Technical colleges and company training shops want their learners to program a real industrial robot, not a desk toy. We build training equipment in small numbers and sell it through dealers. We need a six-axis robot arm on a ready-made station, with a four-place rack from which the arm fetches its tools by itself, and a place to clamp workpieces.

A dealer delivers the station in one piece, sets it down in a workshop, connects it and teaches from it the same day. He may not drill the floor. He also does the repairs, with ordinary workshop tools and wearing parts that any supplier stocks.

Learners make mistakes. The arm will be driven against the ends of its travel. On a stop or a loss of current nothing may sag or fall, and afterwards each joint must be movable by hand, one at a time. The station is switched off every evening and must know its position in the morning.

The control cabinet, with six servo drives (400 V) and a 24 V supply, is ordered separately. Its two cables end in 40-pole plugs to EN 175301-801, size 16 B. Air comes at 6 bar through a 6 mm hose.

| Need | Target or limit |
|---|---|
| Volume | 100 a year |
| Payload, gripper included | 6 kg |
| Reach to the wrist centre | 1.45 m |
| Joint speeds, 1 to 6 | 150, 160, 170, 320, 400, 460 °/s |
| Turn about the upright axis | ±180° |
| Pose repeatability, ISO 9283 | 0.1 mm |
| Tool flange | ISO 9409-1-40-4-M6 |
| Protection of the arm | IP54 |
| Floor area, arm parked | 3 × 3 m, not anchored |
| Mass without cabinet | 1,000 kg at most |
| Clamping face above floor | 650 to 850 mm |
| Works cost without cabinet | €30,000 at most |

# The design

**What the stretched arm asks**

The hardest steady load is the arm held out level with 6 kg on it. I split the 1.45 m into 150 mm from the upright axis to the shoulder axis, 700 mm of lower arm and 600 mm of forearm. My mass estimate gives 44 kg for the lower arm, centred 0.26 m from the shoulder axis, and 50 kg beyond the elbow at 0.91 m. The payload sits at the flange, 1.365 m out. Together they ask 9.81 × (44 × 0.26 + 50 × 0.91 + 6 × 1.365) ≈ 640 N m of axis 2. This counts the 6 kg on top of the gripper, so it is on the safe side.

Each kilogram beyond the elbow costs about 9 N m there. So the castings from the elbow outward are aluminium A356. The base and shoulder are cast iron, and the lower arm and gear covers ductile iron.

**Standing on a floor nobody may drill**

Separate stands for arm, rack and fixture would be easier to carry, but every taught point would be lost when one is moved. I put all three on one welded frame of 101.6 × 76.2 × 3 mm steel tube with nine rubber-padded feet. With the arm stretched, its 100 kg of moving mass is centred 0.80 m from the upright axis. The nearest outer edge of the pads is 0.94 m away, so the arm at rest cannot tip the station.

The arm stands on a 24 mm plate that is faced after its pedestal is welded, because welding pulls it out of flat. Three M16 bolts hold the base and two sleeves locate it. In work the tilting moment peaks at about 1,550 N m, which over 484 mm between bolts adds only 3.2 kN to a bolt. An end stop of axis 2, with an estimated 39 kN at 186 mm from the axis, adds 15 kN.

**Axes 1 and 2: one gear train, used twice**

A bought hollow reducer on each of these axes would have less play, but two large precision units weigh heavily on €30,000. I make a three-stage spur train and use the same running pieces on both axes, so each wheel is made 200 times a year. The ratio is 91/17 × 73/17 × 103/17 = 139.3.

An 1,800 W motor gives 5.7 N m at 3,000 rpm. With 0.91 for three meshes that is 722 N m at the joint, against 640. A spring balancer would relieve the motor, but it adds a moving part to maintain and I don't need it. At 160°/s the motor turns at 3,714 rpm, under its limit of 4,500.

At the peak of 1,400 N m the last mesh carries 10.9 kN on a 36 mm face, or about 400 MPa at the pinion's root. That pinion and the output gear's rim are case-hardened 16MnCr5. Twenty M8 screws at a radius of 62 mm join the output to the arm; at 17 kN each and a friction of 0.15 they hold 3.2 kN m.

Axis 1 carries no weight. With about 100 kg m² stretched out, its 900 N m peak reaches 150°/s in 0.3 s.

Ground teeth would also cost too much. The wheels of the first two stages are tempered 42CrMo4, hobbed last on their ground bores. The last mesh has the most effect on play at the joint, so its main bearing sits in a cup bored 1.5 mm off centre. Turning the cup 6° either way moves the gear 0.16 mm either way, until the mesh is just free.

**Axis 3 and the wrist**

Another such train at the elbow would hang a 262 mm gear and its case at the end of the lower arm. Here I do buy a hollow cycloidal reducer, which brings its own main bearings. Behind a 26 to 86 tooth stage it gives 121 to 1. The elbow asks 9.81 × (50 × 0.21 + 6 × 0.665) ≈ 142 N m; the 750 W drive is rated at 230 and the reducer at 265.

Axis 4 has two spur stages, 51 to 1, and 30 N m from a 200 W motor. The forearm turns in two preloaded angular contact bearings.

Motors for axes 5 and 6 in the wrist would be direct, but 2.7 kg moved out by 0.6 m costs 16 N m at axis 2, and their cables would have to cross axis 4. I keep both in the elbow. Belts drive one shaft inside another down the forearm, then spur and bevel gears, 47.6 to 1 in all. Axis 5 is rated at 20 N m, which holds 6 kg up to 275 mm beyond the flange. Axis 6 is rated at 8 N m, which holds it 136 mm off centre, but not both at once, since axis 5 also bears the torque of axis 6.

**Learners, stops and the morning after**

The upright axis must make a whole turn, and a fixed pin meeting a fixed lug would take their widths out of it. So the pin swings a dog on the base, which then rests on one of two polyurethane pads. Axis 2 has two buffered posts and axis 3 a buffered pin. Axes 4 to 6 have no end stops.

Every motor has a brake. On axis 2 it holds 15 × 139.3 = 2,090 N m at the joint. Six buttons on the base release one brake each while held. The gripper's valve closes the jaws without current. If the air failed, they would let go, so the valve's inlet has a check valve that traps the closing air. It needs no pilot line, since the valve at rest joins its inlet to the closing side only. The trapped air also presses the jaws shut with the supply off. So before work on the gripper or its tubes the dealer puts the tool back, opens the jaws, shuts off the air and only then the current. A board in the base counts the motors' turns from its own cells overnight.

I write three demands into the cabinet's order. The drives hold until the brakes have closed, on stored charge if need be, or the arm would drop a little. The buttons' own line has a 24 V battery of 2 Ah, or they would be dead after a loss of current. The largest brake takes 0.8 A, so even half the charge frees a joint for 1 / 0.8 = 1.25 hours. The battery doesn't feed the outputs that hold the brakes open in work, or a loss of current might no longer close them. And the windings of motors 2 and 3 are shorted whenever their drives are off, so that an unpropped arm sinks slowly.

Power and signal wires pass these joints inside, through 50.8 mm tubes in axes 1 and 2 and a 34.9 mm tube in axis 3. No motor wire goes past the elbow. Two air tubes run outside along the forearm.

**Rack and clamping place**

Two pushers, a pen and a spare carrier sit on pins on a slotted aluminium rack. The right finger has two locating pins whose tapered noses catch 1 mm of error. The clamping plate is 200 × 1,000 mm and stands on risers that bring its face to 764 mm.

**Making and mending a hundred a year**

Die-casting tools would never pay at this volume, so the large housings are sand-cast and machined only where they mate. Sheet and steel plate are cut by laser, tubes are sawn, and shafts are turned.

Each gear train is meshed in a nest, put into its warmed cover, and goes with it into the warmed shoulder housing. Then come the motors, the base from below, the lower arm from the side and the finished upper arm. The harness is drawn in while the covers are off, and oil comes last. For a new belt, the dealer opens the rear cover, unplugs motors 4 to 6 and frees the air tubes. Five M6 screws then let the forearm draw off with its drives, and three M5 screws release the bracket that holds the belts' motors. The tail cover lifts off with the counting board on it.

**Check against the brief**

- Payload and reach: met by the mass estimate; 1,450 mm, with axis 2 at 89% of its rating.
- Speeds: met for each axis alone, with the motors at 2,718 to 3,714 rpm of their 4,500. Motor 6 must also follow axis 5, so where the two add, their speeds may total only 567°/s, or about 550 while axis 4 turns as well.
- Turn: met; the stop acts at 181.5°. Its estimated 61 kN from full speed is to be tested.
- Driving against the ends of travel: missed for axes 4 to 6, which only the controller limits. Each needs a buffered stop, set where the air tubes can't kink; its size has to be worked out, and it costs travel. The stops of axes 1 to 3 are to be tested.
- Repeatability: to be tested. I expect 1.3 to 2.3 arc minutes of play in axis 1, or 0.4 to 0.7 mm at the rack's farthest tool. A point must be approached from the same side each time. If the test shows over 0.1 mm, axis 1 needs a bought reducer with less play, which costs more.
- Flange, cabinet plugs and air: met; four M6 and a 6 mm dowel hole on a 40 mm circle, two 40-pole sockets of size 16 B, and a push-in inlet for the 6 mm hose.
- IP54: to be tested.
- Floor area: met; 2,400 × 2,614 mm over the feet, and the parked arm stays within that. Standing free is met at rest; hard stops are to be tested.
- Delivery in one piece, ready the same day: to be tested. The station needs a doorway more than 2.4 m wide.
- Mass: met by estimate, 810 kg; to be weighed.
- Clamping face: met, 764 mm.
- Tools fetched by the arm: to be tested. The fourth place holds only a spare carrier.
- Holding on a stop or loss of current: to be tested. The brakes are strong enough, but the arm can drop a little before they close if the cabinet's drives don't hold it until then. If the air fails, the check valve keeps the grip only until the trapped air has leaked away; how long that takes is to be tested too.
- Freeing joints by hand: missed for axes 4 and 5, which don't move alone: they also turn the axes beyond them. Can you accept that, or should motors 5 and 6 go into the wrist? That would take a new wrist, with their cables led across axis 4. For the other axes it is to be tested, after a stop and on the battery, with the arm propped first. How slowly an unpropped arm sinks against the shorted windings, and whether a hand can still push it, is to be tested too.
- Position kept overnight: to be tested; I expect about a year from the cells.
- Dealer repairs: met for the belts, a stock size (T5, 10 × 255 mm), once the station comes with the two-pin gauges, one for each axis, that set axes 5 and 6 to zero again; those gauges aren't in the model yet. Bearings and seals are sold by size, but fitting many of them takes heat, a press and shims, so that is to be tested. The gears and the elbow's reducer are special spares, which not every supplier stocks. Their life has to be worked out before release; if they wear out in service, the need is missed there, and larger ones must replace them.
- Volume: not shown. The processes suit 100 a year, but the working hours that each station takes have to be worked out.
- Cost: not costed; the parts list must be priced against the €30,000 before release. The shared spur trains, unground teeth, sand castings and welded tube serve it.

One more limit: the outside air tubes would kink with axes 5 and 6 both at the far ends of their travel, so until axes 5 and 6 have their stops, taught paths must stay short of that.

The model that follows has no stops for axes 4 to 6 yet. Its release waits for them, for the gauges, for the life of the gears and reducer, for the priced parts list and for your answer on motors 5 and 6; axis 1 waits for its test.

design.py (build123d, millimetres) builds the pieces and their assembly, and ends with product, the parts list, where each made piece names the folder of its shop programs. Its other words: bodies: what moves as one, the first standing still; joins: how the copies of a body hold; joints: a tree, each at 0 in the pose drawn; stops: copies that meet at the end of a range; couples: gears, screws, belts and cables; followers: pushed along until they touch; order: each copy with the way it comes from, and how far; show: about six seconds of the product at work; pushed: stays until it is moved on; yearly: how many are made in a year; spec: the ratings, loads, sizes and flows of such a product; drives: what moves each axis; tools: tool points with their payload; harnesses: wires and cables with their ends, holds and runs, cut to length. Part 1 of 5:

FILE: design.py
"""Six-axis industrial arm, 6 kg at 1.45 m, on a welded training station.

A link's pieces are drawn in that link's frame: X forward, Y to the arm's left, Z up, the origin on its axis.
Round pieces are drawn about Z, at the heights that they have in their gear train.
"""

import math
from bisect import bisect
from collections import defaultdict
from functools import cache
from itertools import accumulate

from build123d import *


# ---------------------------------------------------------------- axes and pose
AXIS1_AT = (948, 1477, 480)  # on the mounting face, from the floor frame's front left corner
SHOULDER_X, SHOULDER_Z = 150, 486.5
LOWER_ARM, FOREARM, FLANGE_OUT = 700, 600, 65
POSE = (-70, 9, 31.5, 0, 49.5, 20)
RANGES = ((-180, 180), (-90, 120), (-245, 65), (-200, 200), (-115, 115), (-400, 400))

# ---------------------------------------------------------------- standards
PITCH = {3: 0.5, 4: 0.7, 5: 0.8, 6: 1, 8: 1.25, 10: 1.5, 12: 1.75, 16: 2}
TAP_DRILL = {3: 2.5, 4: 3.3, 5: 4.2, 6: 5, 8: 6.8, 10: 8.5, 12: 10.2, 16: 14}
CLEAR = {3: 3.4, 4: 4.5, 5: 5.5, 6: 6.6, 8: 9, 10: 11, 12: 13.5, 16: 18}
COUNTERBORE = {3: 6, 4: 8, 5: 10, 6: 11, 8: 14.5, 10: 18}
CAP_HEAD = {3: (5.5, 2.5), 4: (7, 3), 5: (8.5, 4), 6: (10, 5), 8: (13, 6), 16: (24, 14)}  # ISO 4762: head, key
HEXAGON_HEAD = {8: (13, 5.3), 16: (24, 10)}  # ISO 4017: across, height
BUTTON_HEAD = {4: (7.6, 2.2, 2.5), 5: (9.5, 2.75, 3), 6: (10.5, 3.3, 4), 8: (14, 4.4, 5)}  # ISO 7380: head, height, key
KEYS = {2: (2, 1.2, 1), 3: (3, 1.8, 1.4), 4: (4, 2.5, 1.8), 5: (5, 3, 2.3), 8: (7, 4, 3.3)}  # DIN 6885 by width: height, depth in shaft and hub
DRIVEN, TIGHT, SNUG = 0.09, 0.03, 0.01  # interference of a turned sleeve, of a ground or small press fit, and of a bearing or a clamped hub
EASY = 0.04  # play of a pilot, which comes off the shaft
# The shop has no tooth grinder. So the wheels on fixed centres are hobbed last, in tempered steel, and only their small pinions are quenched;
# each such mesh has play for 0.1 of radial error. The hardened last mesh of axes 1 and 2 is set by a cup
BACKLASH = {0.8: 0.035, 1: 0.035, 1.25: 0.025, 1.5: 0.04, 2: 0.04, 2.5: 0.05}  # off each spur tooth, by module
LAPPED = 0.005  # off each tooth of a lapped bevel pair, as set by its shims
SHIM, PRELOAD = 1, 0.03  # a laminated shim comes twice as thick, and is peeled to its measured gap, or to so much over it
NIP = 0.3  # a bearing stands so far out of its seat that its clamp ring bears on it alone
SPOT_FACE, LEAD_IN, END_FLOAT, MIDDLE = 3, 0.5, 0.2, (0, 0)
GASKET, GASKET_SHUT = 1.5, 1.2  # rubber on a milled face, free and squeezed
# Self-adhesive closed-cell EPDM, free and squeezed: thin in a milled rebate, thick between cast faces. Each cover stops on metal.
THIN_FOAM, REBATE, FOAM, FOAM_SHUT = 3, 2, 8, 5.4
CORD, GROOVE_DEEP, SPIGOT_PLAY = 2, 1.5, 0.2  # of an O-ring
CLAMP_SINK, GLAND_PITCH, PLUG_RECESS, PLUG_SUNK = 5, 1.5, 18, 5
PLUG_FACE, PLUG_FACE_DEEP, PLUG_BOSS, PLUG_WALL = 22, 2, 30, 10  # a plug's bonded seal lies on a spot face; a boss inside keeps its thread long enough
# Of a joint's two dowels, one has a diamond end. Its lands and play take up 0.15 (at 8 across), 0.11 (at 6) or 0.055 (at 3) either way in their distance
DIAMOND_LAND, DIAMOND_PLAY = 0.8, 0.03
DIAMOND_GRIP = 0.02  # its shank is tight in every H7 hole, so that the lands can't turn
EDGE_BREAK = 0.3  # of cut edges that a hand meets
HOLE_TABLE = []  # the holes of the pieces built so far, as a drawing lists them


# ---------------------------------------------------------------- features
def polar(radius, angle, about=(0, 0)):
    return about[0] + radius * math.cos(math.radians(angle)), about[1] + radius * math.sin(math.radians(angle))


def heading(a, b):
    return math.degrees(math.atan2(b[1] - a[1], b[0] - a[0]))


def bolt_circle(diameter, count, start=0, about=(0, 0)):
    return [polar(diameter / 2, start + 360 * k / count, about) for k in range(count)]


def radial(angle):
    """A plane that faces outward from Z: places are (z, 0), heights are radii."""
    return Plane((0, 0, 0), (0, 0, 1), (*polar(1, angle), 0))


def light_seat(outside):
    """A bearing's seat in aluminium, which has no play at 60 C; the housing is warmed to fit it."""
    return round(0.9995 * outside, 2)


def corners(length, width, about=(0, 0)):
    return [(about[0] + i * length / 2, about[1] + j * width / 2) for i in (-1, 1) for j in (-1, 1)]


def stepped(outside, inside=(), edge=0.5):
    """Half section of a round piece from rows (diameter, from, to), with a lead-in on every outer corner."""
    points = [(d / 2, z) for d, a, b in outside for z in (a, b)]
    points += [(d / 2, z) for d, a, b in inside for z in (a, b)][::-1] or [(0, outside[-1][2]), (0, outside[0][1])]
    profile = []
    for a, p, b in zip(points[-1:] + points, points, points[1:] + points[:1]):
        if (p[0] - a[0]) * (b[1] - p[1]) > (p[1] - a[1]) * (b[0] - p[0]) and p[0] > 0:
            c = min(edge, 0.4 * math.dist(a, p), 0.4 * math.dist(b, p))
            profile += [tuple(u + (v - u) * c / math.dist(p, q) for u, v in zip(p, q)) for q in (a, b)]
        else:
            profile.append(p)
    return profile


def sealed_spigot(bore):
    """The rows of a cover's spigot, with its O-ring groove."""
    return [(bore - SPIGOT_PLAY, -8, -5.5), (bore - 2 * GROOVE_DEEP, -5.5, -2.85), (bore - SPIGOT_PLAY, -2.85, 0)]


def turned(profile, on=Plane.XY, mode=Mode.ADD):
    """Revolves a half section (radius, height) about the plane's normal."""
    with BuildSketch(Plane(on.origin, on.x_dir, -on.y_dir)) as half:
        with BuildLine():
            Polyline(*profile, close=True)
        make_face()
    revolve(half.sketch, Axis(on.origin, on.z_dir), mode=mode)


def prism(outline, start, end, on=Plane.XY, taper=0, mode=Mode.ADD):
    """Extrudes an outline between two heights over a plane; it narrows toward the end by the taper."""
    with BuildPart(mode=Mode.PRIVATE) as body:
        with BuildSketch():
            add(outline)
        extrude(amount=abs(end - start), taper=taper)
    solids = [solid if end > start else solid.mirror(Plane.XY) for solid in body.solids()]
    add([on.offset(start).location * solid for solid in solids], mode=mode)


def rounds(points, diameter, start, end, on=Plane.XY, draft=0, mode=Mode.ADD):
    """Round bosses between two heights over a plane."""
    radius = diameter / 2
    with BuildPart(mode=Mode.PRIVATE) as boss:
        turned([(0, start), (radius, start), (radius - abs(end - start) * math.tan(math.radians(draft)), end), (0, end)])
    add([on.location * Pos(*p) * boss.part.solid() for p in points], mode=mode)


def bores(points, diameter, start, end, on=Plane.XY):
    rounds(points, diameter, start, end, on, mode=Mode.SUBTRACT)


def seats(rows, on=Plane.XY):
    """Machined bores from rows (place, diameter, mouth, floor); one that takes a bearing, seal or pilot has a lead-in."""
    for place, diameter, mouth, floor in rows:
        radius, edge = diameter / 2, math.copysign(LEAD_IN, floor - mouth)
        rim = [(radius + LEAD_IN, mouth), (radius, mouth + edge)] if abs(floor - mouth) > SPOT_FACE else [(radius, mouth)]
        turned([(0, mouth), *rim, (radius, floor), (0, floor)], Plane(on.from_local_coords(place), on.x_dir, on.z_dir), Mode.SUBTRACT)


def block(xs, ys, zs, mode=Mode.ADD):
    with Locations([(sum(xs) / 2, sum(ys) / 2, sum(zs) / 2)]):
        Box(*(abs(b - a) for a, b in (xs, ys, zs)), mode=mode)


def drilled(points, d, start, end, on=Plane.XY, tap=0, thread=0, head=0, seat=None, blind=False, ream=False, pitch=0):
    """Holes from one height over a plane to another; a counterbore of the head's diameter ends at the height of the seat."""
    way, depth = math.copysign(1, end - start), abs(end - start)
    wide, sunk = (tap, thread) if tap else (head, abs(seat - start)) if head else (d, depth)
    section = [(0, 0), (wide / 2, 0), (wide / 2, sunk), (d / 2, sunk), (d / 2, depth)] if sunk < depth else [(0, 0), (wide / 2, 0), (wide / 2, depth)]
    with BuildPart(mode=Mode.PRIVATE) as drill:
        turned([(r, start + way * z) for r, z in [*section, (0, depth + 0.3 * d * blind)]])
    add([on.location * Pos(*p) * drill.part.solid() for p in points], mode=Mode.SUBTRACT)
    for p in points:
        HOLE_TABLE.append(dict(at=tuple(on.from_local_coords((*p, start))), along=tuple(on.z_dir * way), d=d, depth=depth,
                               tap=tap, pitch=pitch or PITCH.get(tap, 0), thread=thread, head=head, sunk=sunk, blind=blind, ream=ream))


def tapped(points, m, start, end, on=Plane.XY, through=False):
    """Metric coarse threads; a blind one is drilled three pitches deeper."""
    beyond = 0 if through else math.copysign(3 * PITCH[m], end - start)
    drilled(points, TAP_DRILL[m], start, end + beyond, on, tap=m, thread=abs(end - start), blind=not through)


def gland_threads(points, m, start, end, on=Plane.XY):
    """Through threads for cable glands, to EN 60423."""
    drilled(points, m - GLAND_PITCH, start, end, on, tap=m, thread=abs(end - start), pitch=GLAND_PITCH)


def plug_port(place, start, end, on):
    """An oil plug's thread at the bottom of a drilled recess."""
    drilled([place], PLUG_RECESS, start, start - 2, on, blind=True)
    tapped([place], 8, start, end, on, through=True)


def plug_faces(points, face, way):
    return [(p, PLUG_FACE, face, face + way * PLUG_FACE_DEEP) for p in points]


def plug_seats(points, face, way, on=Plane.XY):
    """Oil plugs' threads through a cast wall, each in a spot face."""
    seats(plug_faces(points, face, way), on)
    tapped(points, 8, face + way * PLUG_FACE_DEEP, face + way * PLUG_WALL, on, through=True)


def counterbored(points, m, start, seat, end, on=Plane.XY):
    drilled(points, CLEAR[m], start, end, on, head=COUNTERBORE[m], seat=seat)


def clamp_sinks(points, d, face, way, on=Plane.XY):
    """They take the heads of the screws that hold a piece down while this face is cut."""
    drilled(points, d, face, face + way * CLAMP_SINK, on, blind=True)


def band_normal(a, b):
    """The heading in which a band faces between two circles (x, y, radius)."""
    return heading(a, b) - math.degrees(math.acos((a[2] - b[2]) / math.dist(a[:2], b[:2])))


def hull(circles, grow=0):
    """The face inside a band drawn round circles (x, y, radius)."""
    ring = []
    for degree in range(360):
        nx, ny = polar(1, degree + 0.5)
        x, y, r = max(circles, key=lambda c: c[0] * nx + c[1] * ny + c[2])
        if ring[-1:] != [(x, y, r + grow)]:
            ring.append((x, y, r + grow))
    ring = ring[:-1] if ring[0] == ring[-1] else ring
    pairs = list(zip(ring, ring[1:] + ring[:1]))
    normals = [band_normal(a, b) for a, b in pairs]
    edges = []
    for (a, b), before, after in zip(pairs, normals[-1:] + normals, normals):
        edges.append(Edge.make_three_point_arc(*(polar(a[2], t, a) for t in (before, before + (after - before) % 360 / 2, after))))
        edges.append(Edge.make_line(polar(a[2], after, a), polar(b[2], after, b)))
    return Face(Wire(edges))


def rounded_plate(length, width, radius, about=(0, 0)):
    return hull([(*p, radius) for p in corners(length - 2 * radius, width - 2 * radius, about)])


def along_rim(circles, inset, count, start=0.0):
    """Evenly spaced places on a line that runs inside a hull."""
    line = hull(circles, -inset).outer_wire()
    return [tuple(line.position_at((k + start) / count))[:2] for k in range(count)]


def half_tooth(module, teeth, radius, backlash):
    """Half the angle, in degrees, that a 20 degree involute tooth takes at a radius."""
    pressure = math.radians(20)
    here = math.acos(min(1, module * teeth / 2 * math.cos(pressure) / radius))
    return math.degrees((math.pi / 2 - backlash / module) / teeth + math.tan(pressure) - pressure - math.tan(here) + here)


def tip_diameter(gear):
    return gear[0] * (gear[1] + 2)


def centres(a, b):
    return a[0] * (a[1] + b[1]) / 2


def spur_teeth(gear):
    """Cuts the gaps of a spur gear (module, teeth, from, to); a tooth stands on +X."""
    module, teeth, start, end = gear
    root, tip = module * (teeth / 2 - 1.25), module * (teeth / 2 + 1.1)
    foot = max(root, module * teeth / 2 * math.cos(math.radians(20)))
    flank = [(r, half_tooth(module, teeth, r, BACKLASH[module])) for r in (foot, (foot + tip) / 2, tip)]
    edges, pitch = [], 360 / teeth
    for k in range(teeth):
        rising, falling = ([polar(r, k * pitch + side * half) for r, half in flank] for side in (-1, 1))
        before, after = k * pitch + flank[0][1], (k + 1) * pitch - flank[0][1]
        gap = [falling[0], *([polar(root, before), polar(root, after)] if foot > root else []), polar(foot, after)]
        edges += [Edge.make_three_point_arc(*rising), Edge.make_line(rising[2], falling[2]), Edge.make_three_point_arc(*falling[::-1])]
        edges += [Edge.make_line(a, b) for a, b in zip(gap, gap[1:])]
    with BuildSketch(Plane.XY.offset(start)) as gaps:
        add(Face(Wire.make_circle(tip + module), [Wire(edges)]))
    extrude(gaps.sketch, end - start, mode=Mode.SUBTRACT, clean=False)


def keyseat(diameter, key):
    """A key's seat (width, length, middle) on the +X side of a shaft."""
    width, length, middle = key
    outline = hull([(0, middle + side * (length - width) / 2, width / 2) for side in (-1, 1)])
    prism(outline, diameter / 2 - KEYS[width][1], diameter / 2 + 0.1, Plane.YZ, mode=Mode.SUBTRACT)


def keyway(bore, width, start, end):
    block((0, bore / 2 + KEYS[width][2]), (-width / 2, width / 2), (start, end), Mode.SUBTRACT)


def cross_section(x, y0, y1, half_height, fullness, draft):
    """The outline across X of a flowing link: fullness 2 is an ellipse, 6 nearly square. Both halves lean in from Z = 0."""
    y, half, lean, edges = (y0 + y1) / 2, (y1 - y0) / 2, half_height * math.tan(math.radians(draft)), []
    for high in (half_height, -half_height):
        turns = [k * math.pi / 400 for k in range(401)]
        rise = [math.sin(t) ** (2 / fullness) if 0 < k < 400 else 0 for k, t in enumerate(turns)]
        fine = [Vector(x, y + (half - lean * r) * math.copysign(abs(math.cos(t)) ** (2 / fullness), math.cos(t)), high * r) for t, r in zip(turns, rise)]
        run = [0, *accumulate((b - a).length for a, b in zip(fine, fine[1:]))]
        spots = [(bisect(run, s := run[-1] * k / 12) - 1, s) for k in range(1, 12)]
        points = [fine[0], *(fine[i] + (fine[i + 1] - fine[i]) * ((s - run[i]) / (run[i + 1] - run[i])) for i, s in spots), fine[-1]]
        ways = [Vector(0, -lean, way * high).normalized() * (run[-1] / 12) for way in (1, -1)]
        edges.append(Edge.make_spline(points, ways, parameters=list(range(13)), scale=False))
    return Wire(edges)


def row_at(rows, x):
    """The row at x, on curves that pass through the given rows and never overshoot them."""
    rates = [[(v - u) / (b[0] - a[0]) for u, v in zip(a, b)] for a, b in zip(rows, rows[1:])]
    slopes = [rates[0], *([2 * p * q / (p + q) if p * q > 0 else 0 for p, q in zip(a, b)] for a, b in zip(rates, rates[1:])), rates[-1]]
    k = min(max(bisect([r[0] for r in rows], x) - 1, 0), len(rates) - 1)
    h = rows[k + 1][0] - rows[k][0]
    t = (x - rows[k][0]) / h
    return [(1 + 2 * t) * (1 - t) ** 2 * a + t * (1 - t) ** 2 * h * p + t * t * (3 - 2 * t) * b + t * t * (t - 1) * h * q
            for a, b, p, q in zip(rows[k], rows[k + 1], slopes[k], slopes[k + 1])]


@cache
def skin(rows, wall=0, count=24, draft=1.5):
    """A smooth solid along X through rows (x, right, left, half height, fullness); with a wall, the room inside it."""
    first, last, sections = rows[0][0], rows[-1][0], []
    for k in range(count):
        share = k / (count - 1)
        x = first + (last - first) * (0.25 * share + 0.75 * (1 - math.cos(math.pi * share)) / 2)
        row, ahead = row_at(rows, x), row_at(rows, x + 0.1)
        right, left, top = (wall * math.hypot(1, (ahead[i] - row[i]) / 0.1) for i in (1, 2, 3))
        sections.append(cross_section(x, row[1] + right, row[2] - left, row[3] - top, row[4], draft))
    return Solid.make_loft(sections)


def blend(radius):
    """A cast fillet where the last feature meets the rest."""
    fillet(edges(Select.NEW), radius)


def slice_x(start, end):
    block((start, end), (-500, 500), (-500, 500), Mode.INTERSECT)


def flat_piece(outline, thickness, *holes):
    """A piece cut from sheet, with holes given as (places, diameter)."""
    with BuildPart() as plate:
        with BuildSketch():
            add(outline)
            for points, diameter in holes:
                with Locations(*points):
                    Circle(diameter / 2, mode=Mode.SUBTRACT)
        extrude(amount=thickness, dir=(0, 0, 1))
    return plate.part


def round_piece(profile):
    with BuildPart() as piece:
        turned(profile)
    return piece.part


def keyed_wheel(profile, gear, bore, key):
    with BuildPart() as wheel:
        turned(profile)
        keyway(bore, key[0], min(z for _, z in profile), max(z for _, z in profile))
        spur_teeth(gear)
    return wheel.part


# ---------------------------------------------------------------- base
BASE_PLAN = [(0, 0, 310), (-215, 244, 80), (-215, -244, 80), (-520, 276, 40), (-520, -276, 40)]  # 648 wide
BASE_SIDE = [(-575, 0), (-440, 135), (-390, 135), (-150, 95), (330, 95)]  # the roof line, from the tail forward
BASE_WALL, BASE_DRAFT, BASE_EDGE = 7, 3, 10
BASE_TOP, BASE_HUB_UNDER, WASHER_SEAT, BOLT_SEAT, BOLT_FACE = 112, 86, 146, 34, 33
BASE_CROWN = [(0, 90), (262, 90), (248, 101), (205, 103), (196, 107), (92, 108), (88, BASE_TOP), (0, BASE_TOP)]
BASE_BOLTS, BASE_FOOT = [(269, 0), (-215, 290), (-215, -290)], 35  # M16, 484 apart lengthwise
BASE_BOLT_LONG = 65  # through the whole thread of the robot plate, also under a guide sleeve
GUIDED_BOLTS, GUIDE_BORE, GUIDE_DEEP = BASE_BOLTS[1:], 25, 8  # two fitted sleeves locate the base on its plate
GUIDE_SLEEVE = stepped([(GUIDE_BORE + 2 * TIGHT, -GUIDE_DEEP, -1), (GUIDE_BORE - EASY / 2, 0, GUIDE_DEEP - 1)], [(CLEAR[16], -GUIDE_DEEP, GUIDE_DEEP - 1)], 1)
BASE_RIM, BASE_RECESS, LEDGE_LAND, LEDGE_WIDE, LEDGE_TOP = 10, 7, 16, 24, 21  # for the bottom plate and its gasket
# A skirt under the hub runs as deep as the ribs, and joins their lower edges in one ring
BASE_RIBS, RIB_THICK, RIB_UNDER, RIB_ROOT, RIB_BLEND, RIB_DRAFT = (0, 63, 126, -63, -126), 12, 54, 25, 6, 2
HUB_SKIRT, BASE_CEILING = (152, 192), 97
BASE_CLAMPS = [(-410, 120), (-410, -120), (145, 223), (145, -223)]  # they hold the casting on the machine and are then plugged
BASE_ROOFS = BASE_SIDE[1][1], BASE_SIDE[-1][1]
BASE_TIE, EARTH_STUD = (-295, 20), (-250, -170)
TAIL = Plane((-499, 0, 76), (0, -1, 0), (-1, 0, 1))  # the sloping face: X across, Y up the slope
SOCKETS, SOCKET_SCREWS, SOCKET_WINDOW = [(245, 0), (-245, 0)], (32, 103), (35, 82)  # EN 175301-801, size 16 B
TAIL_COVER, TAIL_WINDOW, TAIL_SHEET = (330, 124), (290, 88), 1.9
TAIL_FACED, TAIL_FRAME, SOCKET_SEAT = (552, 135), -16, (47, 117)  # the slope is milled flat under the cover and sockets, and its wall is thicker there
TAIL_SCREWS = [(105 * (k - 1.5), y) for k in range(4) for y in (-53, 53)]
BOARD, BOARD_AT, BOARD_STANDOFF = (220, 80, 1.6), (-25, 0), 8
BOARD_SCREWS = [(x, y) for x in (-105, 0, 105) for y in (-35, 35)]
RESOLVER_SOCKETS, LINK_SOCKET, CELL_HOLDERS = [(24 * k - 68, -24) for k in range(6)], (-90, 8), (74, 96)
LINK_NETS = ("+24V", "GND", "TX_P", "TX_N", "RX_P", "RX_N", "SCREEN")
AIR_INLET = (110, 0)
BOTTOM_SHEET, BOTTOM_SCREW_COUNT = 1.52, 22
OUTPUT_SCREWS, OUTPUT_PILOT = bolt_circle(124, 20, 9), 100  # M8
BRAKE_BUTTONS, BUTTON_HOLE = [(-413, 30 * k - 75) for k in range(6)], 16.5  # one for each axis
# The shoulder's stop pin swings a dog onto one of two pads, so axis 1 makes its whole turn and meets a pad 1.5 degrees beyond each end.
# From full speed (360 J) the pad stops it in 8 degrees more, with 61 kN at most on the pin; a cast lug backs each pad
DOG_HEADING, DOG_SWING, DOG, DOG_PAD, DOG_PAD_UNDER = 225, 33, (68, 32, 25.4), 109, 88
DOG_PIN, DOG_PIN_HEAD, DOG_PIN_THREAD, DOG_PIN_SUNK = (16, 40), (24, 11), (12, 18), 25  # ISO 7379
DOG_PIVOT = polar(151, DOG_HEADING)
DOG_PIN_SEAT = DOG_PIVOT, DOG_PIN[0], DOG_PAD, DOG_PAD - DOG_PIN_SUNK
STOP_PAD, STOP_PAD_AT = (36, 24, 36), (44, 13)  # long, high, and thick with its steel plate; its middle along the dog, and over the dog's seat
DOG_LUG, DOG_LUG_TOP = (48, 44), 134
# At zero, a gauge pin passes through two reamed holes of axis 1, 2 or 3, and a two-pin gauge enters two of axis 4, 5 or 6
GAUGE, WRIST_GAUGE, GAUGE_DEEP = 8, 3, 5
ZERO_1, ZERO_2, ZERO_3 = (205, 0), (-92, 104), (0, -118)


def bolt_heading(bolt):
    return math.copysign(90, bolt[1]) if bolt[1] else 0


def bolt_pocket(bolt, grow=0):
    return hull([(*bolt, 30), (*polar(80, bolt_heading(bolt), bolt), 48)], grow)


def lug_face(side):
    """The face that carries a pad: the origin on the pad's screw, Z toward the dog."""
    way = DOG_HEADING + side * DOG_SWING
    middle = polar(DOG[1] / 2 + STOP_PAD[2], way + side * 90, polar(STOP_PAD_AT[0], way, DOG_PIVOT))
    return Plane((*middle, DOG_PAD + STOP_PAD_AT[1]), (*polar(1, way), 0), (*polar(1, way - side * 90), 0))


def lug_corners(side):
    long, thick = DOG_LUG
    return [(*tuple(lug_face(side).from_local_coords((x, 0, z)))[:2], 4) for x, z in corners(long - 8, thick - 8, (-2, -thick / 2))]


def dog_pad(grow=0):
    return hull([(*DOG_PIVOT, 17), *lug_corners(-1), *lug_corners(1)], 5 + grow)


def base_shell(inset=0, below=0):
    with BuildPart() as shell:
        prism(hull(BASE_PLAN, below * math.tan(math.radians(BASE_DRAFT)) - inset), -below, 140, taper=BASE_DRAFT)
        with BuildSketch(Plane.XZ) as side:
            roof = [(x + 0.4 * inset, z - inset) for x, z in BASE_SIDE]
            Polygon(*roof[::-1], (roof[0][0], -50), (roof[-1][0], -50), align=None)
        extrude(side.sketch, 400, both=True, mode=Mode.INTERSECT)
        roofs = shell.faces().filter_by(lambda f: f.normal_at().Z > 0.5)
        fillet([e for e in roofs.edges() if sum(e in f.edges() for f in roofs) == 1], BASE_EDGE - inset / 2)
    return shell.part


def base_outside(stock=0):
    with BuildPart() as base:
        add(base_shell(below=stock))
        turned(BASE_CROWN)
        rounds([MIDDLE], 2 * BASE_CROWN[-2][0], BASE_TOP - 1, BASE_TOP + stock, draft=3)
        prism(dog_pad(), 99, DOG_PAD + stock, taper=3)
        for side in (-1, 1):
            prism(hull(lug_corners(side), stock), DOG_PAD, DOG_LUG_TOP, taper=2 * bool(stock))
        rounds([ZERO_1], 24, 99, DOG_PAD - 1, draft=3)
        if stock:
            prism(rounded_plate(*TAIL_FACED, 8), 0, stock, TAIL, 50)
        for bolt in BASE_BOLTS:
            prism(bolt_pocket(bolt, 4), 140, BASE_FOOT, taper=2, mode=Mode.SUBTRACT)
    return base.part


def bottom_outline(inset=0):
    with BuildSketch() as plan:
        add(hull(BASE_PLAN, -BASE_RIM - inset))
        for bolt in BASE_BOLTS:
            add(bolt_pocket(bolt, inset), mode=Mode.SUBTRACT)
        offset(amount=-10)
        offset(amount=10)
    return plan.sketch


def bottom_screws():
    line = bottom_outline(LEDGE_LAND / 2 + 1).wire()
    return [tuple(line.position_at(k / BOTTOM_SCREW_COUNT))[:2] for k in range(BOTTOM_SCREW_COUNT)]


def tail_window():
    return rounded_plate(*TAIL_WINDOW, 8)


def base_ribs():
    """The hub with its skirt and ribs; they thicken toward the roof."""
    inside, outside = (d / 2 for d in HUB_SKIRT)
    with BuildPart() as ribs:
        with BuildSketch(Plane.XY.offset(RIB_UNDER)) as plan:
            Circle(outside)
            for angle in BASE_RIBS:
                Rectangle(340, RIB_THICK, rotation=angle, align=(Align.MIN, Align.CENTER))
            fillet(plan.vertices().sort_by_distance((0, 0, 0))[:2 * len(BASE_RIBS)], RIB_ROOT)
        extrude(amount=BASE_TOP - RIB_UNDER, taper=-RIB_DRAFT)
        rounds([MIDDLE], 720, BASE_CEILING + 1, BASE_TOP + 1)
        blend(RIB_BLEND)
        fillet(ribs.faces().sort_by(Axis.Z)[0].edges(), 3)
        split(bisect_by=Plane.XY.offset(BASE_CEILING + 0.3), keep=Keep.BOTTOM)
        extrude(ribs.faces().sort_by(Axis.Z)[-1], 30)
        turned([(0, RIB_UNDER), (inside + 3, RIB_UNDER), (inside, RIB_UNDER + 3), (inside, BASE_HUB_UNDER - SPOT_FACE - 2),
                (inside - 2, BASE_HUB_UNDER - SPOT_FACE), (0, BASE_HUB_UNDER - SPOT_FACE)], mode=Mode.SUBTRACT)
    return ribs.part


def base_room(stock=0):
    """The hollow, with the ledge, ribs and bosses left standing in it."""
    with BuildPart() as room:
        add(base_shell(BASE_WALL))
        block((-600, 400), (-400, 400), (-10, LEDGE_TOP), Mode.SUBTRACT)
        prism(bottom_outline(LEDGE_WIDE), 0, LEDGE_TOP + 3)
        turned([(0, 80), (250, 80), (244, 93), (195, BASE_CEILING), (0, BASE_CEILING)])
        add(base_ribs(), mode=Mode.SUBTRACT)
        for bolt in BASE_BOLTS:
            prism(bolt_pocket(bolt, 11), -1, 140, mode=Mode.SUBTRACT)
        bores([BASE_TIE, EARTH_STUD, ZERO_1], 24, 92, 130)
        prism(dog_pad(), DOG_PAD_UNDER, 130, mode=Mode.SUBTRACT)
        bores([DOG_PIVOT], 44, RIB_UNDER + 4, 130)
        for (long, wide), at in ((TAIL_COVER, MIDDLE), *((SOCKET_SEAT, at) for at in SOCKETS)):
            prism(rounded_plate(long + 6, wide + 6, 9, at), TAIL_FRAME, 0, TAIL, mode=Mode.SUBTRACT)
        prism(bottom_outline(stock / 2), -stock - 1, BASE_RECESS - stock)
        rounds([MIDDLE], OUTPUT_PILOT - 2 * stock, 70, BASE_TOP + stock)
        for window in (tail_window(), *(rounded_plate(*SOCKET_WINDOW, 6, at) for at in SOCKETS)):
            prism(window, TAIL_FRAME - 1, stock, TAIL)
    return room.part


def guide_seats(face, way):
    return [(bolt, GUIDE_BORE, face, face + way * GUIDE_DEEP) for bolt in GUIDED_BOLTS]


def make_base():
    with BuildPart() as base:
        add(base_outside())
        add(base_room(), mode=Mode.SUBTRACT)
        bores([MIDDLE], WASHER_SEAT, BASE_HUB_UNDER - SPOT_FACE, BASE_HUB_UNDER)
        bores(BASE_BOLTS, BOLT_SEAT, BASE_FOOT, BOLT_FACE)
        drilled(BASE_BOLTS, CLEAR[16], 0, BASE_FOOT)
        seats(guide_seats(0, 1))
        seats([DOG_PIN_SEAT])
        tapped([DOG_PIVOT], DOG_PIN_THREAD[0], DOG_PAD - DOG_PIN_SUNK, RIB_UNDER + 4, through=True)
        for side in (-1, 1):
            drilled([MIDDLE], CLEAR[6], -DOG_LUG[1], 0, lug_face(side))
        drilled([ZERO_1], GAUGE, DOG_PAD - 1, 98, blind=True, ream=True)
        drilled(BRAKE_BUTTONS, BUTTON_HOLE, BASE_ROOFS[0], BASE_ROOFS[0] - BASE_WALL)
        drilled(OUTPUT_SCREWS, CLEAR[8], BASE_TOP, BASE_HUB_UNDER)
        for roof, places in zip(BASE_ROOFS, (BASE_CLAMPS[:2], BASE_CLAMPS[2:])):
            tapped(places, 8, roof, roof - BASE_WALL - 2, through=True)
        prism(bottom_outline(LEDGE_LAND), BASE_RECESS, BASE_RECESS + REBATE, mode=Mode.SUBTRACT)
        tapped(bottom_screws(), 5, BASE_RECESS, 15)
        tapped([BASE_TIE, EARTH_STUD], 6, 92, 103)
        tapped(TAIL_SCREWS, 5, 0, -8, TAIL)
        tapped([p for at in SOCKETS for p in corners(*SOCKET_SCREWS, at)], 4, 0, -8.5, TAIL)
    return base.part


def make_guide_sleeve():
    return round_piece(GUIDE_SLEEVE)


def dog_outline():
    return hull([(x, 0, DOG[1] / 2) for x in (0, DOG[0])])


def make_stop_dog():
    with BuildPart() as dog:
        prism(dog_outline(), 0, DOG[2])
        drilled([MIDDLE], DOG_PIN[0] + 0.5, DOG[2], 0, head=DOG_PIN_HEAD[0] + 1, seat=DOG_PIN[1] - DOG_PIN_SUNK - END_FLOAT)
    return dog.part


def make_bottom_plate():
    return flat_piece(bottom_outline(2), BOTTOM_SHEET, (bottom_screws(), CLEAR[5]))


def make_bottom_gasket():
    return flat_piece(bottom_outline(LEDGE_LAND + 0.5) - bottom_outline(LEDGE_WIDE), THIN_FOAM)


def make_tail_cover():
    posts = [(BOARD_AT[0] + x, y) for x, y in BOARD_SCREWS]
    return flat_piece(rounded_plate(*TAIL_COVER, 8), TAIL_SHEET, (TAIL_SCREWS, CLEAR[5]), (posts, CLEAR[3]), ([AIR_INLET], 12.5))


def make_tail_gasket():
    return flat_piece(rounded_plate(*TAIL_COVER, 8) - tail_window(), GASKET, (TAIL_SCREWS, CLEAR[5]))


def resolver_nets(axis):
    """Three twisted pairs, each with the drain of its screen."""
    return [net for pair in ("EXC", f"SIN{axis}", f"COS{axis}") for net in (f"{pair}_P", f"{pair}_N", "SCREEN")]


def make_measurement_board():
    return flat_piece(Face.make_rect(*BOARD[:2]), BOARD[2], (BOARD_SCREWS, 3.2), ([p for x in CELL_HOLDERS for p in bolt_circle(17, 2, 90, (x, 0))], 3))


# ---------------------------------------------------------------- gear train of axes 1 and 2, 139.3 : 1
# Heights count from the joint between housing and gear cover, outward. Gears are (module, teeth, from, to).
MOTOR_PINION, FIRST_WHEEL = (1.5, 17, -83, -65), (1.5, 91, -81, -67)
FIRST_PINION, SECOND_WHEEL = (2, 17, -67, -41), (2, 73, -65, -43)
SECOND_PINION, OUTPUT_WHEEL = (2.5, 17, -43, -1), (2.5, 103, -40, -4)
CASE_BACK, CASE_WALL, CASE_RIM, CASE_PAD, CASE_BOSS = -110, 7, 22, -113, -86
TUBE_BORE, TUBE_BOSS, MOTOR_BORE, BOSS_INSIDE = 62, 82, 95, -91
LEDGE_UNDER, COVER_SEAT, MAIN_SEAT, CUP_FLANGE, MAIN_TOP, CLAMP_SEAT, CUP_TOP, OUTPUT_FACE = -2, 2, 9, 31, 34, 41, 50, 52
COVER_HUB = CUP_FLANGE - NIP
BEARINGS = {"6204": (20, 47, 14), "NUP205": (25, 52, 15), "main": (150, 210, MAIN_TOP - MAIN_SEAT), "71820": (100, 125, 13), "6900": (10, 22, 6),
            "6804": (20, 32, 7), "608": (8, 22, 7), "6000": (10, 26, 8), "6809": (45, 58, 7), "6902": (15, 28, 7), "71905": (25, 42, 9),
            "HK1312": (13, 19, 12), "HK1812": (18, 24, 12)}
FIRST_KEY, SECOND_KEY = (8, 16, -76), (8, 16, -53)
FIRST_SHAFT = stepped([(20 + SNUG, -100, CASE_BOSS), (25 + TIGHT, CASE_BOSS, -67), (tip_diameter(FIRST_PINION), -67, -41), (26, -41, COVER_SEAT), (20 + SNUG, COVER_SEAT, 16)])
SECOND_SHAFT = stepped([(25 + SNUG, -101, CASE_BOSS), (30 + TIGHT, CASE_BOSS, -43), (tip_diameter(SECOND_PINION), -43, -1), (32, -1, COVER_SEAT), (25 + SNUG, COVER_SEAT, 17)])
FIRST_WHEEL_BLANK = stepped([(40, -85, -81), (tip_diameter(FIRST_WHEEL), -81, -67)], [(25, -85, -67)])
SECOND_WHEEL_BLANK = stepped([(tip_diameter(SECOND_WHEEL), *SECOND_WHEEL[2:])], [(30, *SECOND_WHEEL[2:])])
WHEEL_WINDOWS, WHEEL_WINDOW = bolt_circle(86, 8, 22.5), 25
OUTPUT_GEAR = stepped([(tip_diameter(OUTPUT_WHEEL), -40, -4), (168, -4, MAIN_SEAT), (150 + SNUG, MAIN_SEAT, OUTPUT_FACE), (OUTPUT_PILOT - EASY, OUTPUT_FACE, 57)],
                      [(220, -40, -15), (100, -15, 24), (70, 24, 48), (80, 48, 57)], 1)
SEAL_SLEEVE = stepped([(170, MAIN_TOP + SHIM, OUTPUT_FACE)], [(150 - TIGHT, MAIN_TOP + SHIM, OUTPUT_FACE)], 1)
# The main bearing and its lip seal lie on one centre in a flanged cup. The cup's outside is off that centre, is ground to suit the measured bore of its cover, and has an O-ring.
# With the cover on its housing, a hook spanner turns the cup in its slots, 0.16 either way, until the last mesh is just free at its tightest tooth.
# The screws then clamp the bearing on the cover's ledge.
CUP, ECCENTRIC, CUP_RIM, CUP_CIRCLE, CUP_SWING, CUP_GROOVE = 222, 1.5, 258, 236, 6, (23, 25.65)
CUP_SCREWS = bolt_circle(CUP_CIRCLE, 12, 15)
SPANNER_HOLE, SPANNER_ANGLES = 5, range(0, 360, 60)
CUP_BLANK = stepped([(CUP - EASY / 2, MAIN_SEAT + 1, CUP_GROOVE[0]), (CUP - 2 * GROOVE_DEEP, *CUP_GROOVE), (CUP - EASY / 2, CUP_GROOVE[1], CUP_FLANGE),
                     (CUP_RIM, CUP_FLANGE, CLAMP_SEAT), (214, CLAMP_SEAT, CUP_TOP)], [(187, MAIN_SEAT + 1, CUP_TOP)])
CUP_BORES = [(BEARINGS["main"][1] - SNUG, MAIN_SEAT + 1, MAIN_TOP), (192, MAIN_TOP, 37), (200, 37, CUP_TOP)]
CUP_INSIDE, CUP_AXIS = stepped([(CUP_RIM, MAIN_SEAT + 1, CUP_TOP)], CUP_BORES, 0.8), Plane((-ECCENTRIC, 0, 0))
CABLE_TUBE = stepped([(74, CASE_PAD - 5, CASE_PAD), (TUBE_BORE + DRIVEN, CASE_PAD, -92), (60, -92, 57)], [(50.8, CASE_PAD - 5, 57)], 1.5)
WASHER_RING = (142, 104, 3.04)


def make_first_shaft():
    with BuildPart() as shaft:
        turned(FIRST_SHAFT)
        keyseat(25, FIRST_KEY)
        spur_teeth(FIRST_PINION)
    return shaft.part


def make_second_shaft():
    with BuildPart() as shaft:
        turned(SECOND_SHAFT)
        keyseat(30, SECOND_KEY)
        spur_teeth(SECOND_PINION)
    return shaft.part


def make_first_wheel():
    with BuildPart() as wheel:
        add(keyed_wheel(FIRST_WHEEL_BLANK, FIRST_WHEEL, 25, FIRST_KEY))
        drilled(WHEEL_WINDOWS, WHEEL_WINDOW, FIRST_WHEEL[3], FIRST_WHEEL[2])
    return wheel.part


def make_second_wheel():
    with BuildPart() as wheel:
        add(keyed_wheel(SECOND_WHEEL_BLANK, SECOND_WHEEL, 30, SECOND_KEY))
        drilled(WHEEL_WINDOWS, WHEEL_WINDOW, SECOND_WHEEL[3], SECOND_WHEEL[2])
    return wheel.part


def make_output_gear():
    with BuildPart() as gear:
        turned(OUTPUT_GEAR)
        tapped(OUTPUT_SCREWS, 8, OUTPUT_FACE, OUTPUT_FACE - 19)
        spur_teeth(OUTPUT_WHEEL)
    return gear.part


def make_seal_sleeve():
    return round_piece(SEAL_SLEEVE)


def cup_slots():
    with BuildSketch() as slots:
        for screw in CUP_SCREWS:
            with BuildLine(mode=Mode.PRIVATE):
                middle = CenterArc(MIDDLE, CUP_CIRCLE / 2, heading(MIDDLE, screw) - CUP_SWING, 2 * CUP_SWING)
            SlotArc(middle, CLEAR[8])
    return slots.sketch


def make_eccentric_cup():
    with BuildPart() as cup:
        turned(CUP_BLANK)
        turned([(0, CUP_TOP), *(p for p in CUP_INSIDE if p[0] < CUP / 2), (0, CUP_BORES[0][1])], CUP_AXIS, Mode.SUBTRACT)
        prism(cup_slots(), CUP_FLANGE, CLAMP_SEAT, mode=Mode.SUBTRACT)
        for angle in SPANNER_ANGLES:
            drilled([((CUP_FLANGE + CLAMP_SEAT) / 2, 0)], SPANNER_HOLE, CUP_RIM / 2, CUP_RIM / 2 - 6, radial(angle), blind=True)
    return cup.part


def make_cable_tube():
    return round_piece(CABLE_TUBE)


def make_washer_ring():
    outside, inside, thickness = WASHER_RING
    return flat_piece(Face(Wire.make_circle(outside / 2)), thickness, ([MIDDLE], inside), (OUTPUT_SCREWS, CLEAR[8]))


# ---------------------------------------------------------------- shoulder
class GearCase:
    """One of the shoulder's two oil rooms: its joint plane, its shafts, the heading of the motor's sockets, its outline, screws and oil plugs."""

    def __init__(self, plane, angles, sockets, bulges, screws, plugs, drain):
        self.plane, self.plugs, self.drain, self.motor_angle, self.sockets = plane, plugs, drain, angles[2], sockets
        self.second = polar(centres(SECOND_PINION, OUTPUT_WHEEL), angles[0])
        self.first = polar(centres(FIRST_PINION, SECOND_WHEEL), angles[1], self.second)
        self.motor = polar(centres(MOTOR_PINION, FIRST_WHEEL), angles[2], self.first)
        self.cup_turn = angles[0] + 90
        self.cup_seat = polar(ECCENTRIC, self.cup_turn), CUP, COVER_HUB, MAIN_SEAT
        self.cup_screws = [polar(CUP_CIRCLE / 2, self.cup_turn + heading(MIDDLE, screw), self.cup_seat[0]) for screw in CUP_SCREWS]
        self.circles = [(0, 0, 165), (*self.second, 102), (*self.first, 96), (*self.motor, 98), *bulges]
        self.screws = along_rim(self.circles, CASE_RIM / 2, screws)
        self.dowels = along_rim(self.circles, CASE_RIM / 2, screws, 0.5)[::screws // 2]
        self.motor_screws = bolt_circle(130, 4, sockets + 45, self.motor)

    def bearing_seats(self, mouth, way, spare=0):
        """Each is relieved under the inner ring."""
        rows = []
        for place, (_, outside, width) in ((self.first, BEARINGS["6204"]), (self.second, BEARINGS["NUP205"])):
            floor = mouth + way * (width + spare)
            rows += [(place, outside - SNUG, mouth, floor), (place, outside - 8, floor, floor + way)]
        return rows


TRUNK_REAR = 151  # the heading of the cable cover's rear wall, along which motor 2 lies
CASE1 = GearCase(Plane((0, 0, BASE_TOP + OUTPUT_FACE), (1, 0, 0), (0, 0, -1)), (-75, -149, 170), 0,
                 [(90, -170, 120), (80, 150, 90), (-70, 150, 90)], 26, [(150, -190), (-110, -40)], (90, -235))
CASE2 = GearCase(Plane((SHOULDER_X, -250, SHOULDER_Z), (1, 0, 0), (0, -1, 0)), (245, 145, 123), TRUNK_REAR,
                 [(70, -115, 95), (-148, -207, 80)], 18, [(-75, 110), (105, -150)], (-145, -245))
CASE_DRAFT, CASE_EDGE, CASE_BLEND = 2, 16, 8
COVER_PLATE, COVER_BOSS, COVER_BORE, COVER_LEDGE, COVER_FACED = 12, 26, 194, 246, 28.6
# Two buffers meet the lower arm one to two degrees beyond the ends of axis 2. From full speed (375 J with the fall) one gives 27 mm, at 39 kN.
# Each is backed by a solid post, whose foot points the way that the arm strikes
STOP_POSTS, POST_WIDE, POST_FACE, POST_TOE, POST_ROOT = [((-186, -99), 270), ((56, -146), 240)], 44, 33, 66, 6.35
POST_SEAT, POST_FOOT, POST_TOP, POST_DOWEL, POST_DOWEL_AT = 24, 59, 138, 16, (46, 0)
POST_WEB = (-85, -190, 24)  # the ribs under the two posts meet here
BUFFER, BUFFER_STUD, BUFFER_AT = (40, 53), (10, 20), (0, 114)  # with its steel plate
STOP_PIN_AT, PIN_SHANK, PIN_BOSS, PIN_TIP = (150, -150), 40, 76, (25, 53)
STOP_PIN = stepped([(PIN_SHANK + 2 * TIGHT, LEDGE_UNDER + 1, COVER_BOSS), (44, COVER_BOSS, COVER_BOSS + 1.5), (PIN_TIP[0], COVER_BOSS + 3, PIN_TIP[1])], edge=1)
PIN_SEATS = [(STOP_PIN_AT, PIN_SHANK, COVER_BOSS, LEDGE_UNDER)]
HOOD_DRUM, HOOD_TRUNK = (0, -8, 95), [(-24, 6, 62), (-146, -205, 58), (-120, -205, 58)]  # about axis 2
DRUM_END, HOOD_END, HOOD_WALL, HOOD_EDGE = -314, -298, 4.5, 18
HOOD_SCREWS, HOOD_EAR, HOOD_STOP = [(25, 94), (93, -57), (-188, -140), (-80, 62), (-33, -182)], 32, 16
# The leads of motor 1 leave by two glands in the end wall, those of motor 2 by two in the rear wall
HOOD_DRAFT, HOOD_GLAND, GLAND_BOSS, GLAND_WALL, OUTLET_DOWN, OUTLET_OUT = 1.5, 25, 38, 8, 180, 58
HOOD_LEAN, HOOD_REAR = math.tan(math.radians(HOOD_DRAFT)), band_normal(*HOOD_TRUNK[:2])
HOOD_OUTLETS = {1: Plane((-110, -160, HOOD_END), (1, 0, 0), (0, 0, -1)),
                2: Plane((*polar(HOOD_TRUNK[0][2] - OUTLET_OUT * HOOD_LEAN, HOOD_REAR, polar(OUTLET_DOWN, HOOD_REAR + 90, HOOD_TRUNK[0])), CASE_BACK - OUTLET_OUT),
                         (*polar(HOOD_LEAN, HOOD_REAR), 1), (*polar(1, HOOD_REAR), -HOOD_LEAN))}
HOOD_GLANDS = [(-22, 0), (22, 0)]
HOOD_TIE, HOOD_EARTH = (-100, -84), (-25, -68)


def case_shell(case, inset=0, stock=0):
    with BuildPart() as shell:
        prism(hull(case.circles, stock * math.tan(math.radians(CASE_DRAFT)) - inset), stock, CASE_BACK + inset, case.plane, CASE_DRAFT)
        fillet(shell.faces().sort_by(Axis(case.plane.origin, case.plane.z_dir))[0].edges(), CASE_EDGE - inset)
    return shell.part

def shoulder_outside(stock=0):
    with BuildPart() as housing:
        for case in (CASE1, CASE2):
            add(case_shell(case, stock=stock))
        blend(CASE_BLEND)
        for case in (CASE1, CASE2):
            prism(hull([(*p, 11) for p in case.motor_screws]), CASE_BACK + 6, CASE_PAD - stock, case.plane, 3)
            rounds([MIDDLE], TUBE_BOSS, CASE_BACK + 1, CASE_PAD - stock, case.plane, 3)
        rounds(HOOD_SCREWS, HOOD_STOP, CASE_BACK + 1, CASE_BACK - FOAM_SHUT, CASE2.plane, 3)
    return housing.part


def case_room(case, stock=0):
    """An oil room with its rim and bosses."""
    on = case.plane
    with BuildPart() as room:
        add(case_shell(case, CASE_WALL))
        prism(hull(case.circles), 1, -CASE_RIM, on, mode=Mode.SUBTRACT)
        prism(hull(case.circles, -CASE_RIM), stock + 1, -CASE_RIM - 1, on)
        if case is CASE1:
            add(case_shell(CASE2), mode=Mode.SUBTRACT)
        else:
            bores([*HOOD_SCREWS, HOOD_TIE, HOOD_EARTH], 22, -90, CASE_BACK, on)
        prism(hull([(*case.second, 38), (*case.first, 33)]), CASE_BOSS, CASE_BACK, on, mode=Mode.SUBTRACT)
        prism(hull([(*p, 11) for p in case.motor_screws]), BOSS_INSIDE, CASE_BACK, on, mode=Mode.SUBTRACT)
        bores([MIDDLE], TUBE_BOSS, BOSS_INSIDE, CASE_BACK, on)
        rounds([MIDDLE], TUBE_BORE - 2 * stock, -80, CASE_PAD - stock, on)
        rounds([case.motor], MOTOR_BORE - 2 * stock, -88, CASE_PAD - stock, on)
    return room.part


def make_shoulder_housing():
    with BuildPart() as housing:
        add(shoulder_outside())
        for case in (CASE1, CASE2):
            on = case.plane
            add(case_room(case), mode=Mode.SUBTRACT)
            seats(case.bearing_seats(CASE_BOSS, -1), on)
            tapped(case.screws, 8, 0, -15, on)
            drilled(case.dowels, 8, 0, -14, on, blind=True, ream=True)
            tapped(case.motor_screws, 8, CASE_PAD, CASE_PAD + 15, on)
            tapped(case.plugs, 8, CASE_BACK, CASE_BACK + CASE_WALL, on, through=True)
        tapped([HOOD_TIE, HOOD_EARTH], 6, CASE_BACK, CASE_BACK + 12, CASE2.plane)
        tapped(HOOD_SCREWS, 6, CASE_BACK - FOAM_SHUT, CASE_BACK + 8, CASE2.plane)
    return housing.part


def post_foot(place=MIDDLE, way=0):
    toe = polar(POST_TOE - 10, way, place)
    return [(*place, POST_WIDE / 2), *((*polar(POST_WIDE / 2 - 10, way + side, toe), 10) for side in (-90, 90))]


def cover_ear(grow=0):
    return hull([(*ZERO_1, 12), (ZERO_1[0] - 26, 0, 14)], grow)


def cover_outside(case, stock=0):
    """A plate that rises to the main bearing's hub, with a boss over each shaft and a rib under each stop."""
    with BuildPart() as cover:
        prism(hull(case.circles, stock * math.tan(math.radians(5))), -stock, COVER_PLATE, taper=5)
        turned([(0, 1), (146, 1), (143, COVER_PLATE + 1), (131, COVER_HUB - 3), (CUP_RIM / 2 - stock / 2, COVER_HUB + stock), (0, COVER_HUB + stock)])
        rounds([case.first, case.second], 74, 1, COVER_BOSS, draft=8)
        if case is CASE2:
            for post, way in STOP_POSTS:
                prism(hull([*post_foot(post, way), (*polar(120, heading(MIDDLE, post)), 30), POST_WEB], 10), 1, COVER_BOSS, taper=8)
            rounds([ZERO_2], 26, 1, COVER_BOSS, draft=8)
            rounds(case.screws, 20, COVER_BOSS, COVER_PLATE, draft=8, mode=Mode.SUBTRACT)
        else:
            prism(hull([(*STOP_PIN_AT, PIN_BOSS / 2), (*polar(110, heading(MIDDLE, STOP_PIN_AT)), 46)]), 1, COVER_BOSS, taper=8)
            prism(cover_ear(stock * math.tan(math.radians(5))), -stock, COVER_PLATE, taper=5)
    return cover.part


def cover_room(case, stock=0):
    with BuildPart() as room:
        prism(hull(case.circles, -CASE_RIM), -stock - 3, COVER_SEAT)
        bores([MIDDLE], COVER_LEDGE, LEDGE_UNDER, COVER_SEAT)
        if case is CASE1:
            bores([STOP_PIN_AT], PIN_BOSS, LEDGE_UNDER, COVER_SEAT)
        rounds([MIDDLE], COVER_BORE - 2 * stock, -3, COVER_HUB + stock)
    return room.part


def gear_cover(case):
    with BuildPart() as cover:
        add(cover_outside(case))
        prism(hull(case.circles, -COVER_FACED), LEDGE_UNDER, 0)
        add(cover_room(case), mode=Mode.SUBTRACT)
        seats([case.cup_seat, *case.bearing_seats(COVER_SEAT, 1, END_FLOAT)])
        drilled(case.screws, CLEAR[8], COVER_PLATE, 0)
        drilled(case.dowels, 8, 0, COVER_PLATE, ream=True)
        tapped(case.cup_screws, 8, COVER_HUB, COVER_HUB - 16)
        plug_seats([case.drain], COVER_PLATE, -1)
        if case is CASE2:
            for post, way in STOP_POSTS:
                prism(hull(post_foot(post, way), 1), POST_SEAT, COVER_HUB, mode=Mode.SUBTRACT)
                tapped([post], 16, POST_SEAT, 0, through=True)
                drilled([polar(POST_DOWEL_AT[0], way, post)], POST_DOWEL, POST_SEAT, POST_SEAT - 14, blind=True, ream=True)
            drilled([ZERO_2], GAUGE, COVER_BOSS, COVER_PLATE, blind=True, ream=True)
        else:
            seats(PIN_SEATS)
            drilled([ZERO_1], GAUGE, 0, COVER_PLATE, ream=True)
    return cover.part


def make_bottom_gear_cover():
    return gear_cover(CASE1)


def make_side_gear_cover():
    return gear_cover(CASE2)


def make_stop_post():
    with BuildPart() as post:
        prism(hull(post_foot()), POST_SEAT, POST_TOP)
        prism(rounded_plate(100, 100, POST_ROOT, (POST_FACE - 50, POST_FOOT + 50)), -POST_WIDE, POST_WIDE, Plane.XZ, mode=Mode.SUBTRACT)
        drilled([MIDDLE], CLEAR[16], POST_SEAT, POST_FOOT)
        drilled([POST_DOWEL_AT], POST_DOWEL, POST_SEAT, POST_SEAT + 24, blind=True, ream=True)
        tapped([BUFFER_AT], BUFFER_STUD[0], POST_FACE, POST_FACE + BUFFER_STUD[1] + 3, Plane.YZ)
    return post.part


def make_stop_pin():
    return round_piece(STOP_PIN)


HOOD_FOOT = CASE1.plane.origin.Z - CASE_BACK + FOAM_SHUT - SHOULDER_Z  # its open foot stands on a foam seal on the axis 1 case


def hood_shell(inset=0):
    with BuildPart() as shell:
        for outline, end in ((hull(HOOD_TRUNK, -inset), HOOD_END), (Pos(*HOOD_DRUM[:2]) * Face(Wire.make_circle(HOOD_DRUM[2] - inset)), DRUM_END)):
            with BuildPart() as body:
                prism(outline, CASE_BACK, end + inset, taper=HOOD_DRAFT)
                fillet(body.faces().sort_by(Axis.Z)[0].edges(), HOOD_EDGE - inset)
        if not inset:
            blend(4)
            rounds(HOOD_SCREWS, HOOD_EAR, CASE_BACK, CASE_BACK - 7, draft=3)
        else:
            for wall in HOOD_OUTLETS.values():
                prism(hull([(*p, GLAND_BOSS / 2) for p in HOOD_GLANDS]), -GLAND_WALL, 0, wall, mode=Mode.SUBTRACT)
    return shell.part


def hood_outside():
    with BuildPart() as hood:
        add(hood_shell())
        block((-300, 300), (-300, HOOD_FOOT), (0, -400), Mode.SUBTRACT)
    return hood.part


def make_cable_cover():
    with BuildPart() as hood:
        add(hood_outside())
        add(hood_shell(HOOD_WALL), mode=Mode.SUBTRACT)
        drilled(HOOD_SCREWS, CLEAR[6], CASE_BACK, CASE_BACK - 7)
        for wall in HOOD_OUTLETS.values():
            gland_threads(HOOD_GLANDS, HOOD_GLAND, 0, -GLAND_WALL, wall)
    return hood.part


def make_cover_gasket():
    """Its two ends run down into the corner between the cases, where the foot seal butts on them."""
    with BuildSketch() as rim:
        for grow, mode in ((1.5, Mode.ADD), (-HOOD_WALL - 4, Mode.SUBTRACT)):
            add(hull(HOOD_TRUNK, grow), mode=mode)
            with Locations(HOOD_DRUM[:2]):
                Circle(HOOD_DRUM[2] + grow, mode=mode)
        split(bisect_by=Plane.ZX.offset(HOOD_FOOT - FOAM_SHUT + 0.8))
    return flat_piece(rim.sketch, FOAM)


def make_foot_seal():
    """About axis 1, open toward the axis 2 case."""
    with BuildSketch() as rim:
        add(rounded_plate(150, 220, 6, (17, -53)))
        add(rounded_plate(119, 220, 16, (16.5, -67)), mode=Mode.SUBTRACT)
        split(bisect_by=Plane.ZX.offset(CASE2.plane.origin.Y - CASE_BACK + FOAM - 0.5))
    return flat_piece(rim.sketch, FOAM)


# ---------------------------------------------------------------- lower arm
# Rows run up the arm: height, outer side, inner side, half depth, fullness. Hub heights count to the arm's right.
ARM_ROWS = ((0, -446, -334, 78, 6), (110, -449, -333, 76, 6), (235, -448, -331, 70, 6), (370, -433, -314, 64, 6),
            (510, -421, -298, 62, 6), (620, -421, -296, 60, 6), (700, -421, -296, 60, 6))
ARM_PLANE, ARM_WALL = Plane((0, 0, 0), (0, 0, 1), (-1, 0, 0)), 7
SEAM_RADIUS, SEAM_PROUD = 2.5, 1  # a cast bead runs up the middle of the front face, from hub to hub
LOW_HUB, TOP_HUB = Plane.XZ, Plane((0, 0, LOWER_ARM), (1, 0, 0), (0, -1, 0))
LOW_FACE, LOW_FLOOR, LOW_MOUTH, LOW_OPENING = 302, 328, 454, 146
TOP_FACE, TOP_FLOOR, TOP_MOUTH, TOP_OPENING = 281, 303, 433, 124
ELBOW_SCREWS, ELBOW_PILOT = bolt_circle(90, 8, 22.5), 64
HUBS = ((LOW_HUB, LOW_FACE, LOW_FLOOR, LOW_MOUTH, OUTPUT_PILOT, 78, LOW_OPENING), (TOP_HUB, TOP_FACE, TOP_FLOOR, TOP_MOUTH, ELBOW_PILOT, 68, TOP_OPENING))
BRIDGES = [(265, 446), (420, 428)]  # height and outer side of the two pairs of screws
BRIDGE, BRIDGE_SPAN, BRIDGE_DEPTH, BRIDGE_TIE_HOLES = (86, 16, 6.35), 68, 20, [(-11, 0), (11, 0)]
DAMPER, DAMPER_AT, DAMPER_PAD = (84, 52, 18), (-359, 563), 64
# The elbow's stop pin meets one or the other end of a lug on the inner side, two degrees beyond the range of axis 3
LUG, LUG_FACE, LUG_AT = (43, 42, 36), 261, 586
ARM_EAR, EAR_FACE = (16, 22), 337
LOW_CAP = stepped([*sealed_spigot(LOW_OPENING), (150, 0, 3), (134, 3, 20)], [(126, -8, 16), (0, 16, 20)], 3)
TOP_CAP = stepped([*sealed_spigot(TOP_OPENING), (142, 0, 4)], [(112, -8, -2), (0, -2, 4)], 1)
ARM_EARTH, TOP_WALL = (0, 610), TOP_FLOOR + 6


def arm_outside(stock=0):
    with BuildPart() as arm:
        add(ARM_PLANE * skin(ARM_ROWS))
        for on, face, mouth, neck, radius, step, root in ((LOW_HUB, LOW_FACE, LOW_MOUTH, 80, 86, 20, 10), (TOP_HUB, TOP_FACE, TOP_MOUTH, 69, 75, 4, 4)):
            turned([(0, face - stock), (neck, face - stock), (neck, face + step), (radius, face + step + 6), (radius, mouth - 3),
                    (radius - 3 - stock, mouth + stock), (0, mouth + stock)], on)
            blend(root)
        with BuildLine() as seam:
            rows = [row_at(ARM_ROWS, height) for height in range(10, LOWER_ARM, 40)]
            Spline([(deep + SEAM_PROUD - SEAM_RADIUS, (outer + inner) / 2, height) for height, outer, inner, deep, _ in rows])
        with BuildSketch(Plane(seam.line @ 0, z_dir=seam.line % 0)) as bead:
            Circle(SEAM_RADIUS)
        sweep(bead.sketch, seam.line)
        prism(rounded_plate(DAMPER[0], DAMPER[1], 8, DAMPER_AT), 40, DAMPER_PAD, Plane.YZ, 3)
        for end in (-LUG[0] / 2, LUG[0] / 2):
            prism(rounded_plate(*LUG[1:], 4, (-LUG_FACE - LUG[1] / 2, LUG_AT)), 0, end, Plane.YZ, 1.5)
        prism(rounded_plate(*ARM_EAR, 5, (-EAR_FACE - ARM_EAR[0] / 2, ZERO_2[1])), -56, ZERO_2[0] - 10, Plane.YZ, 2)
    return arm.part
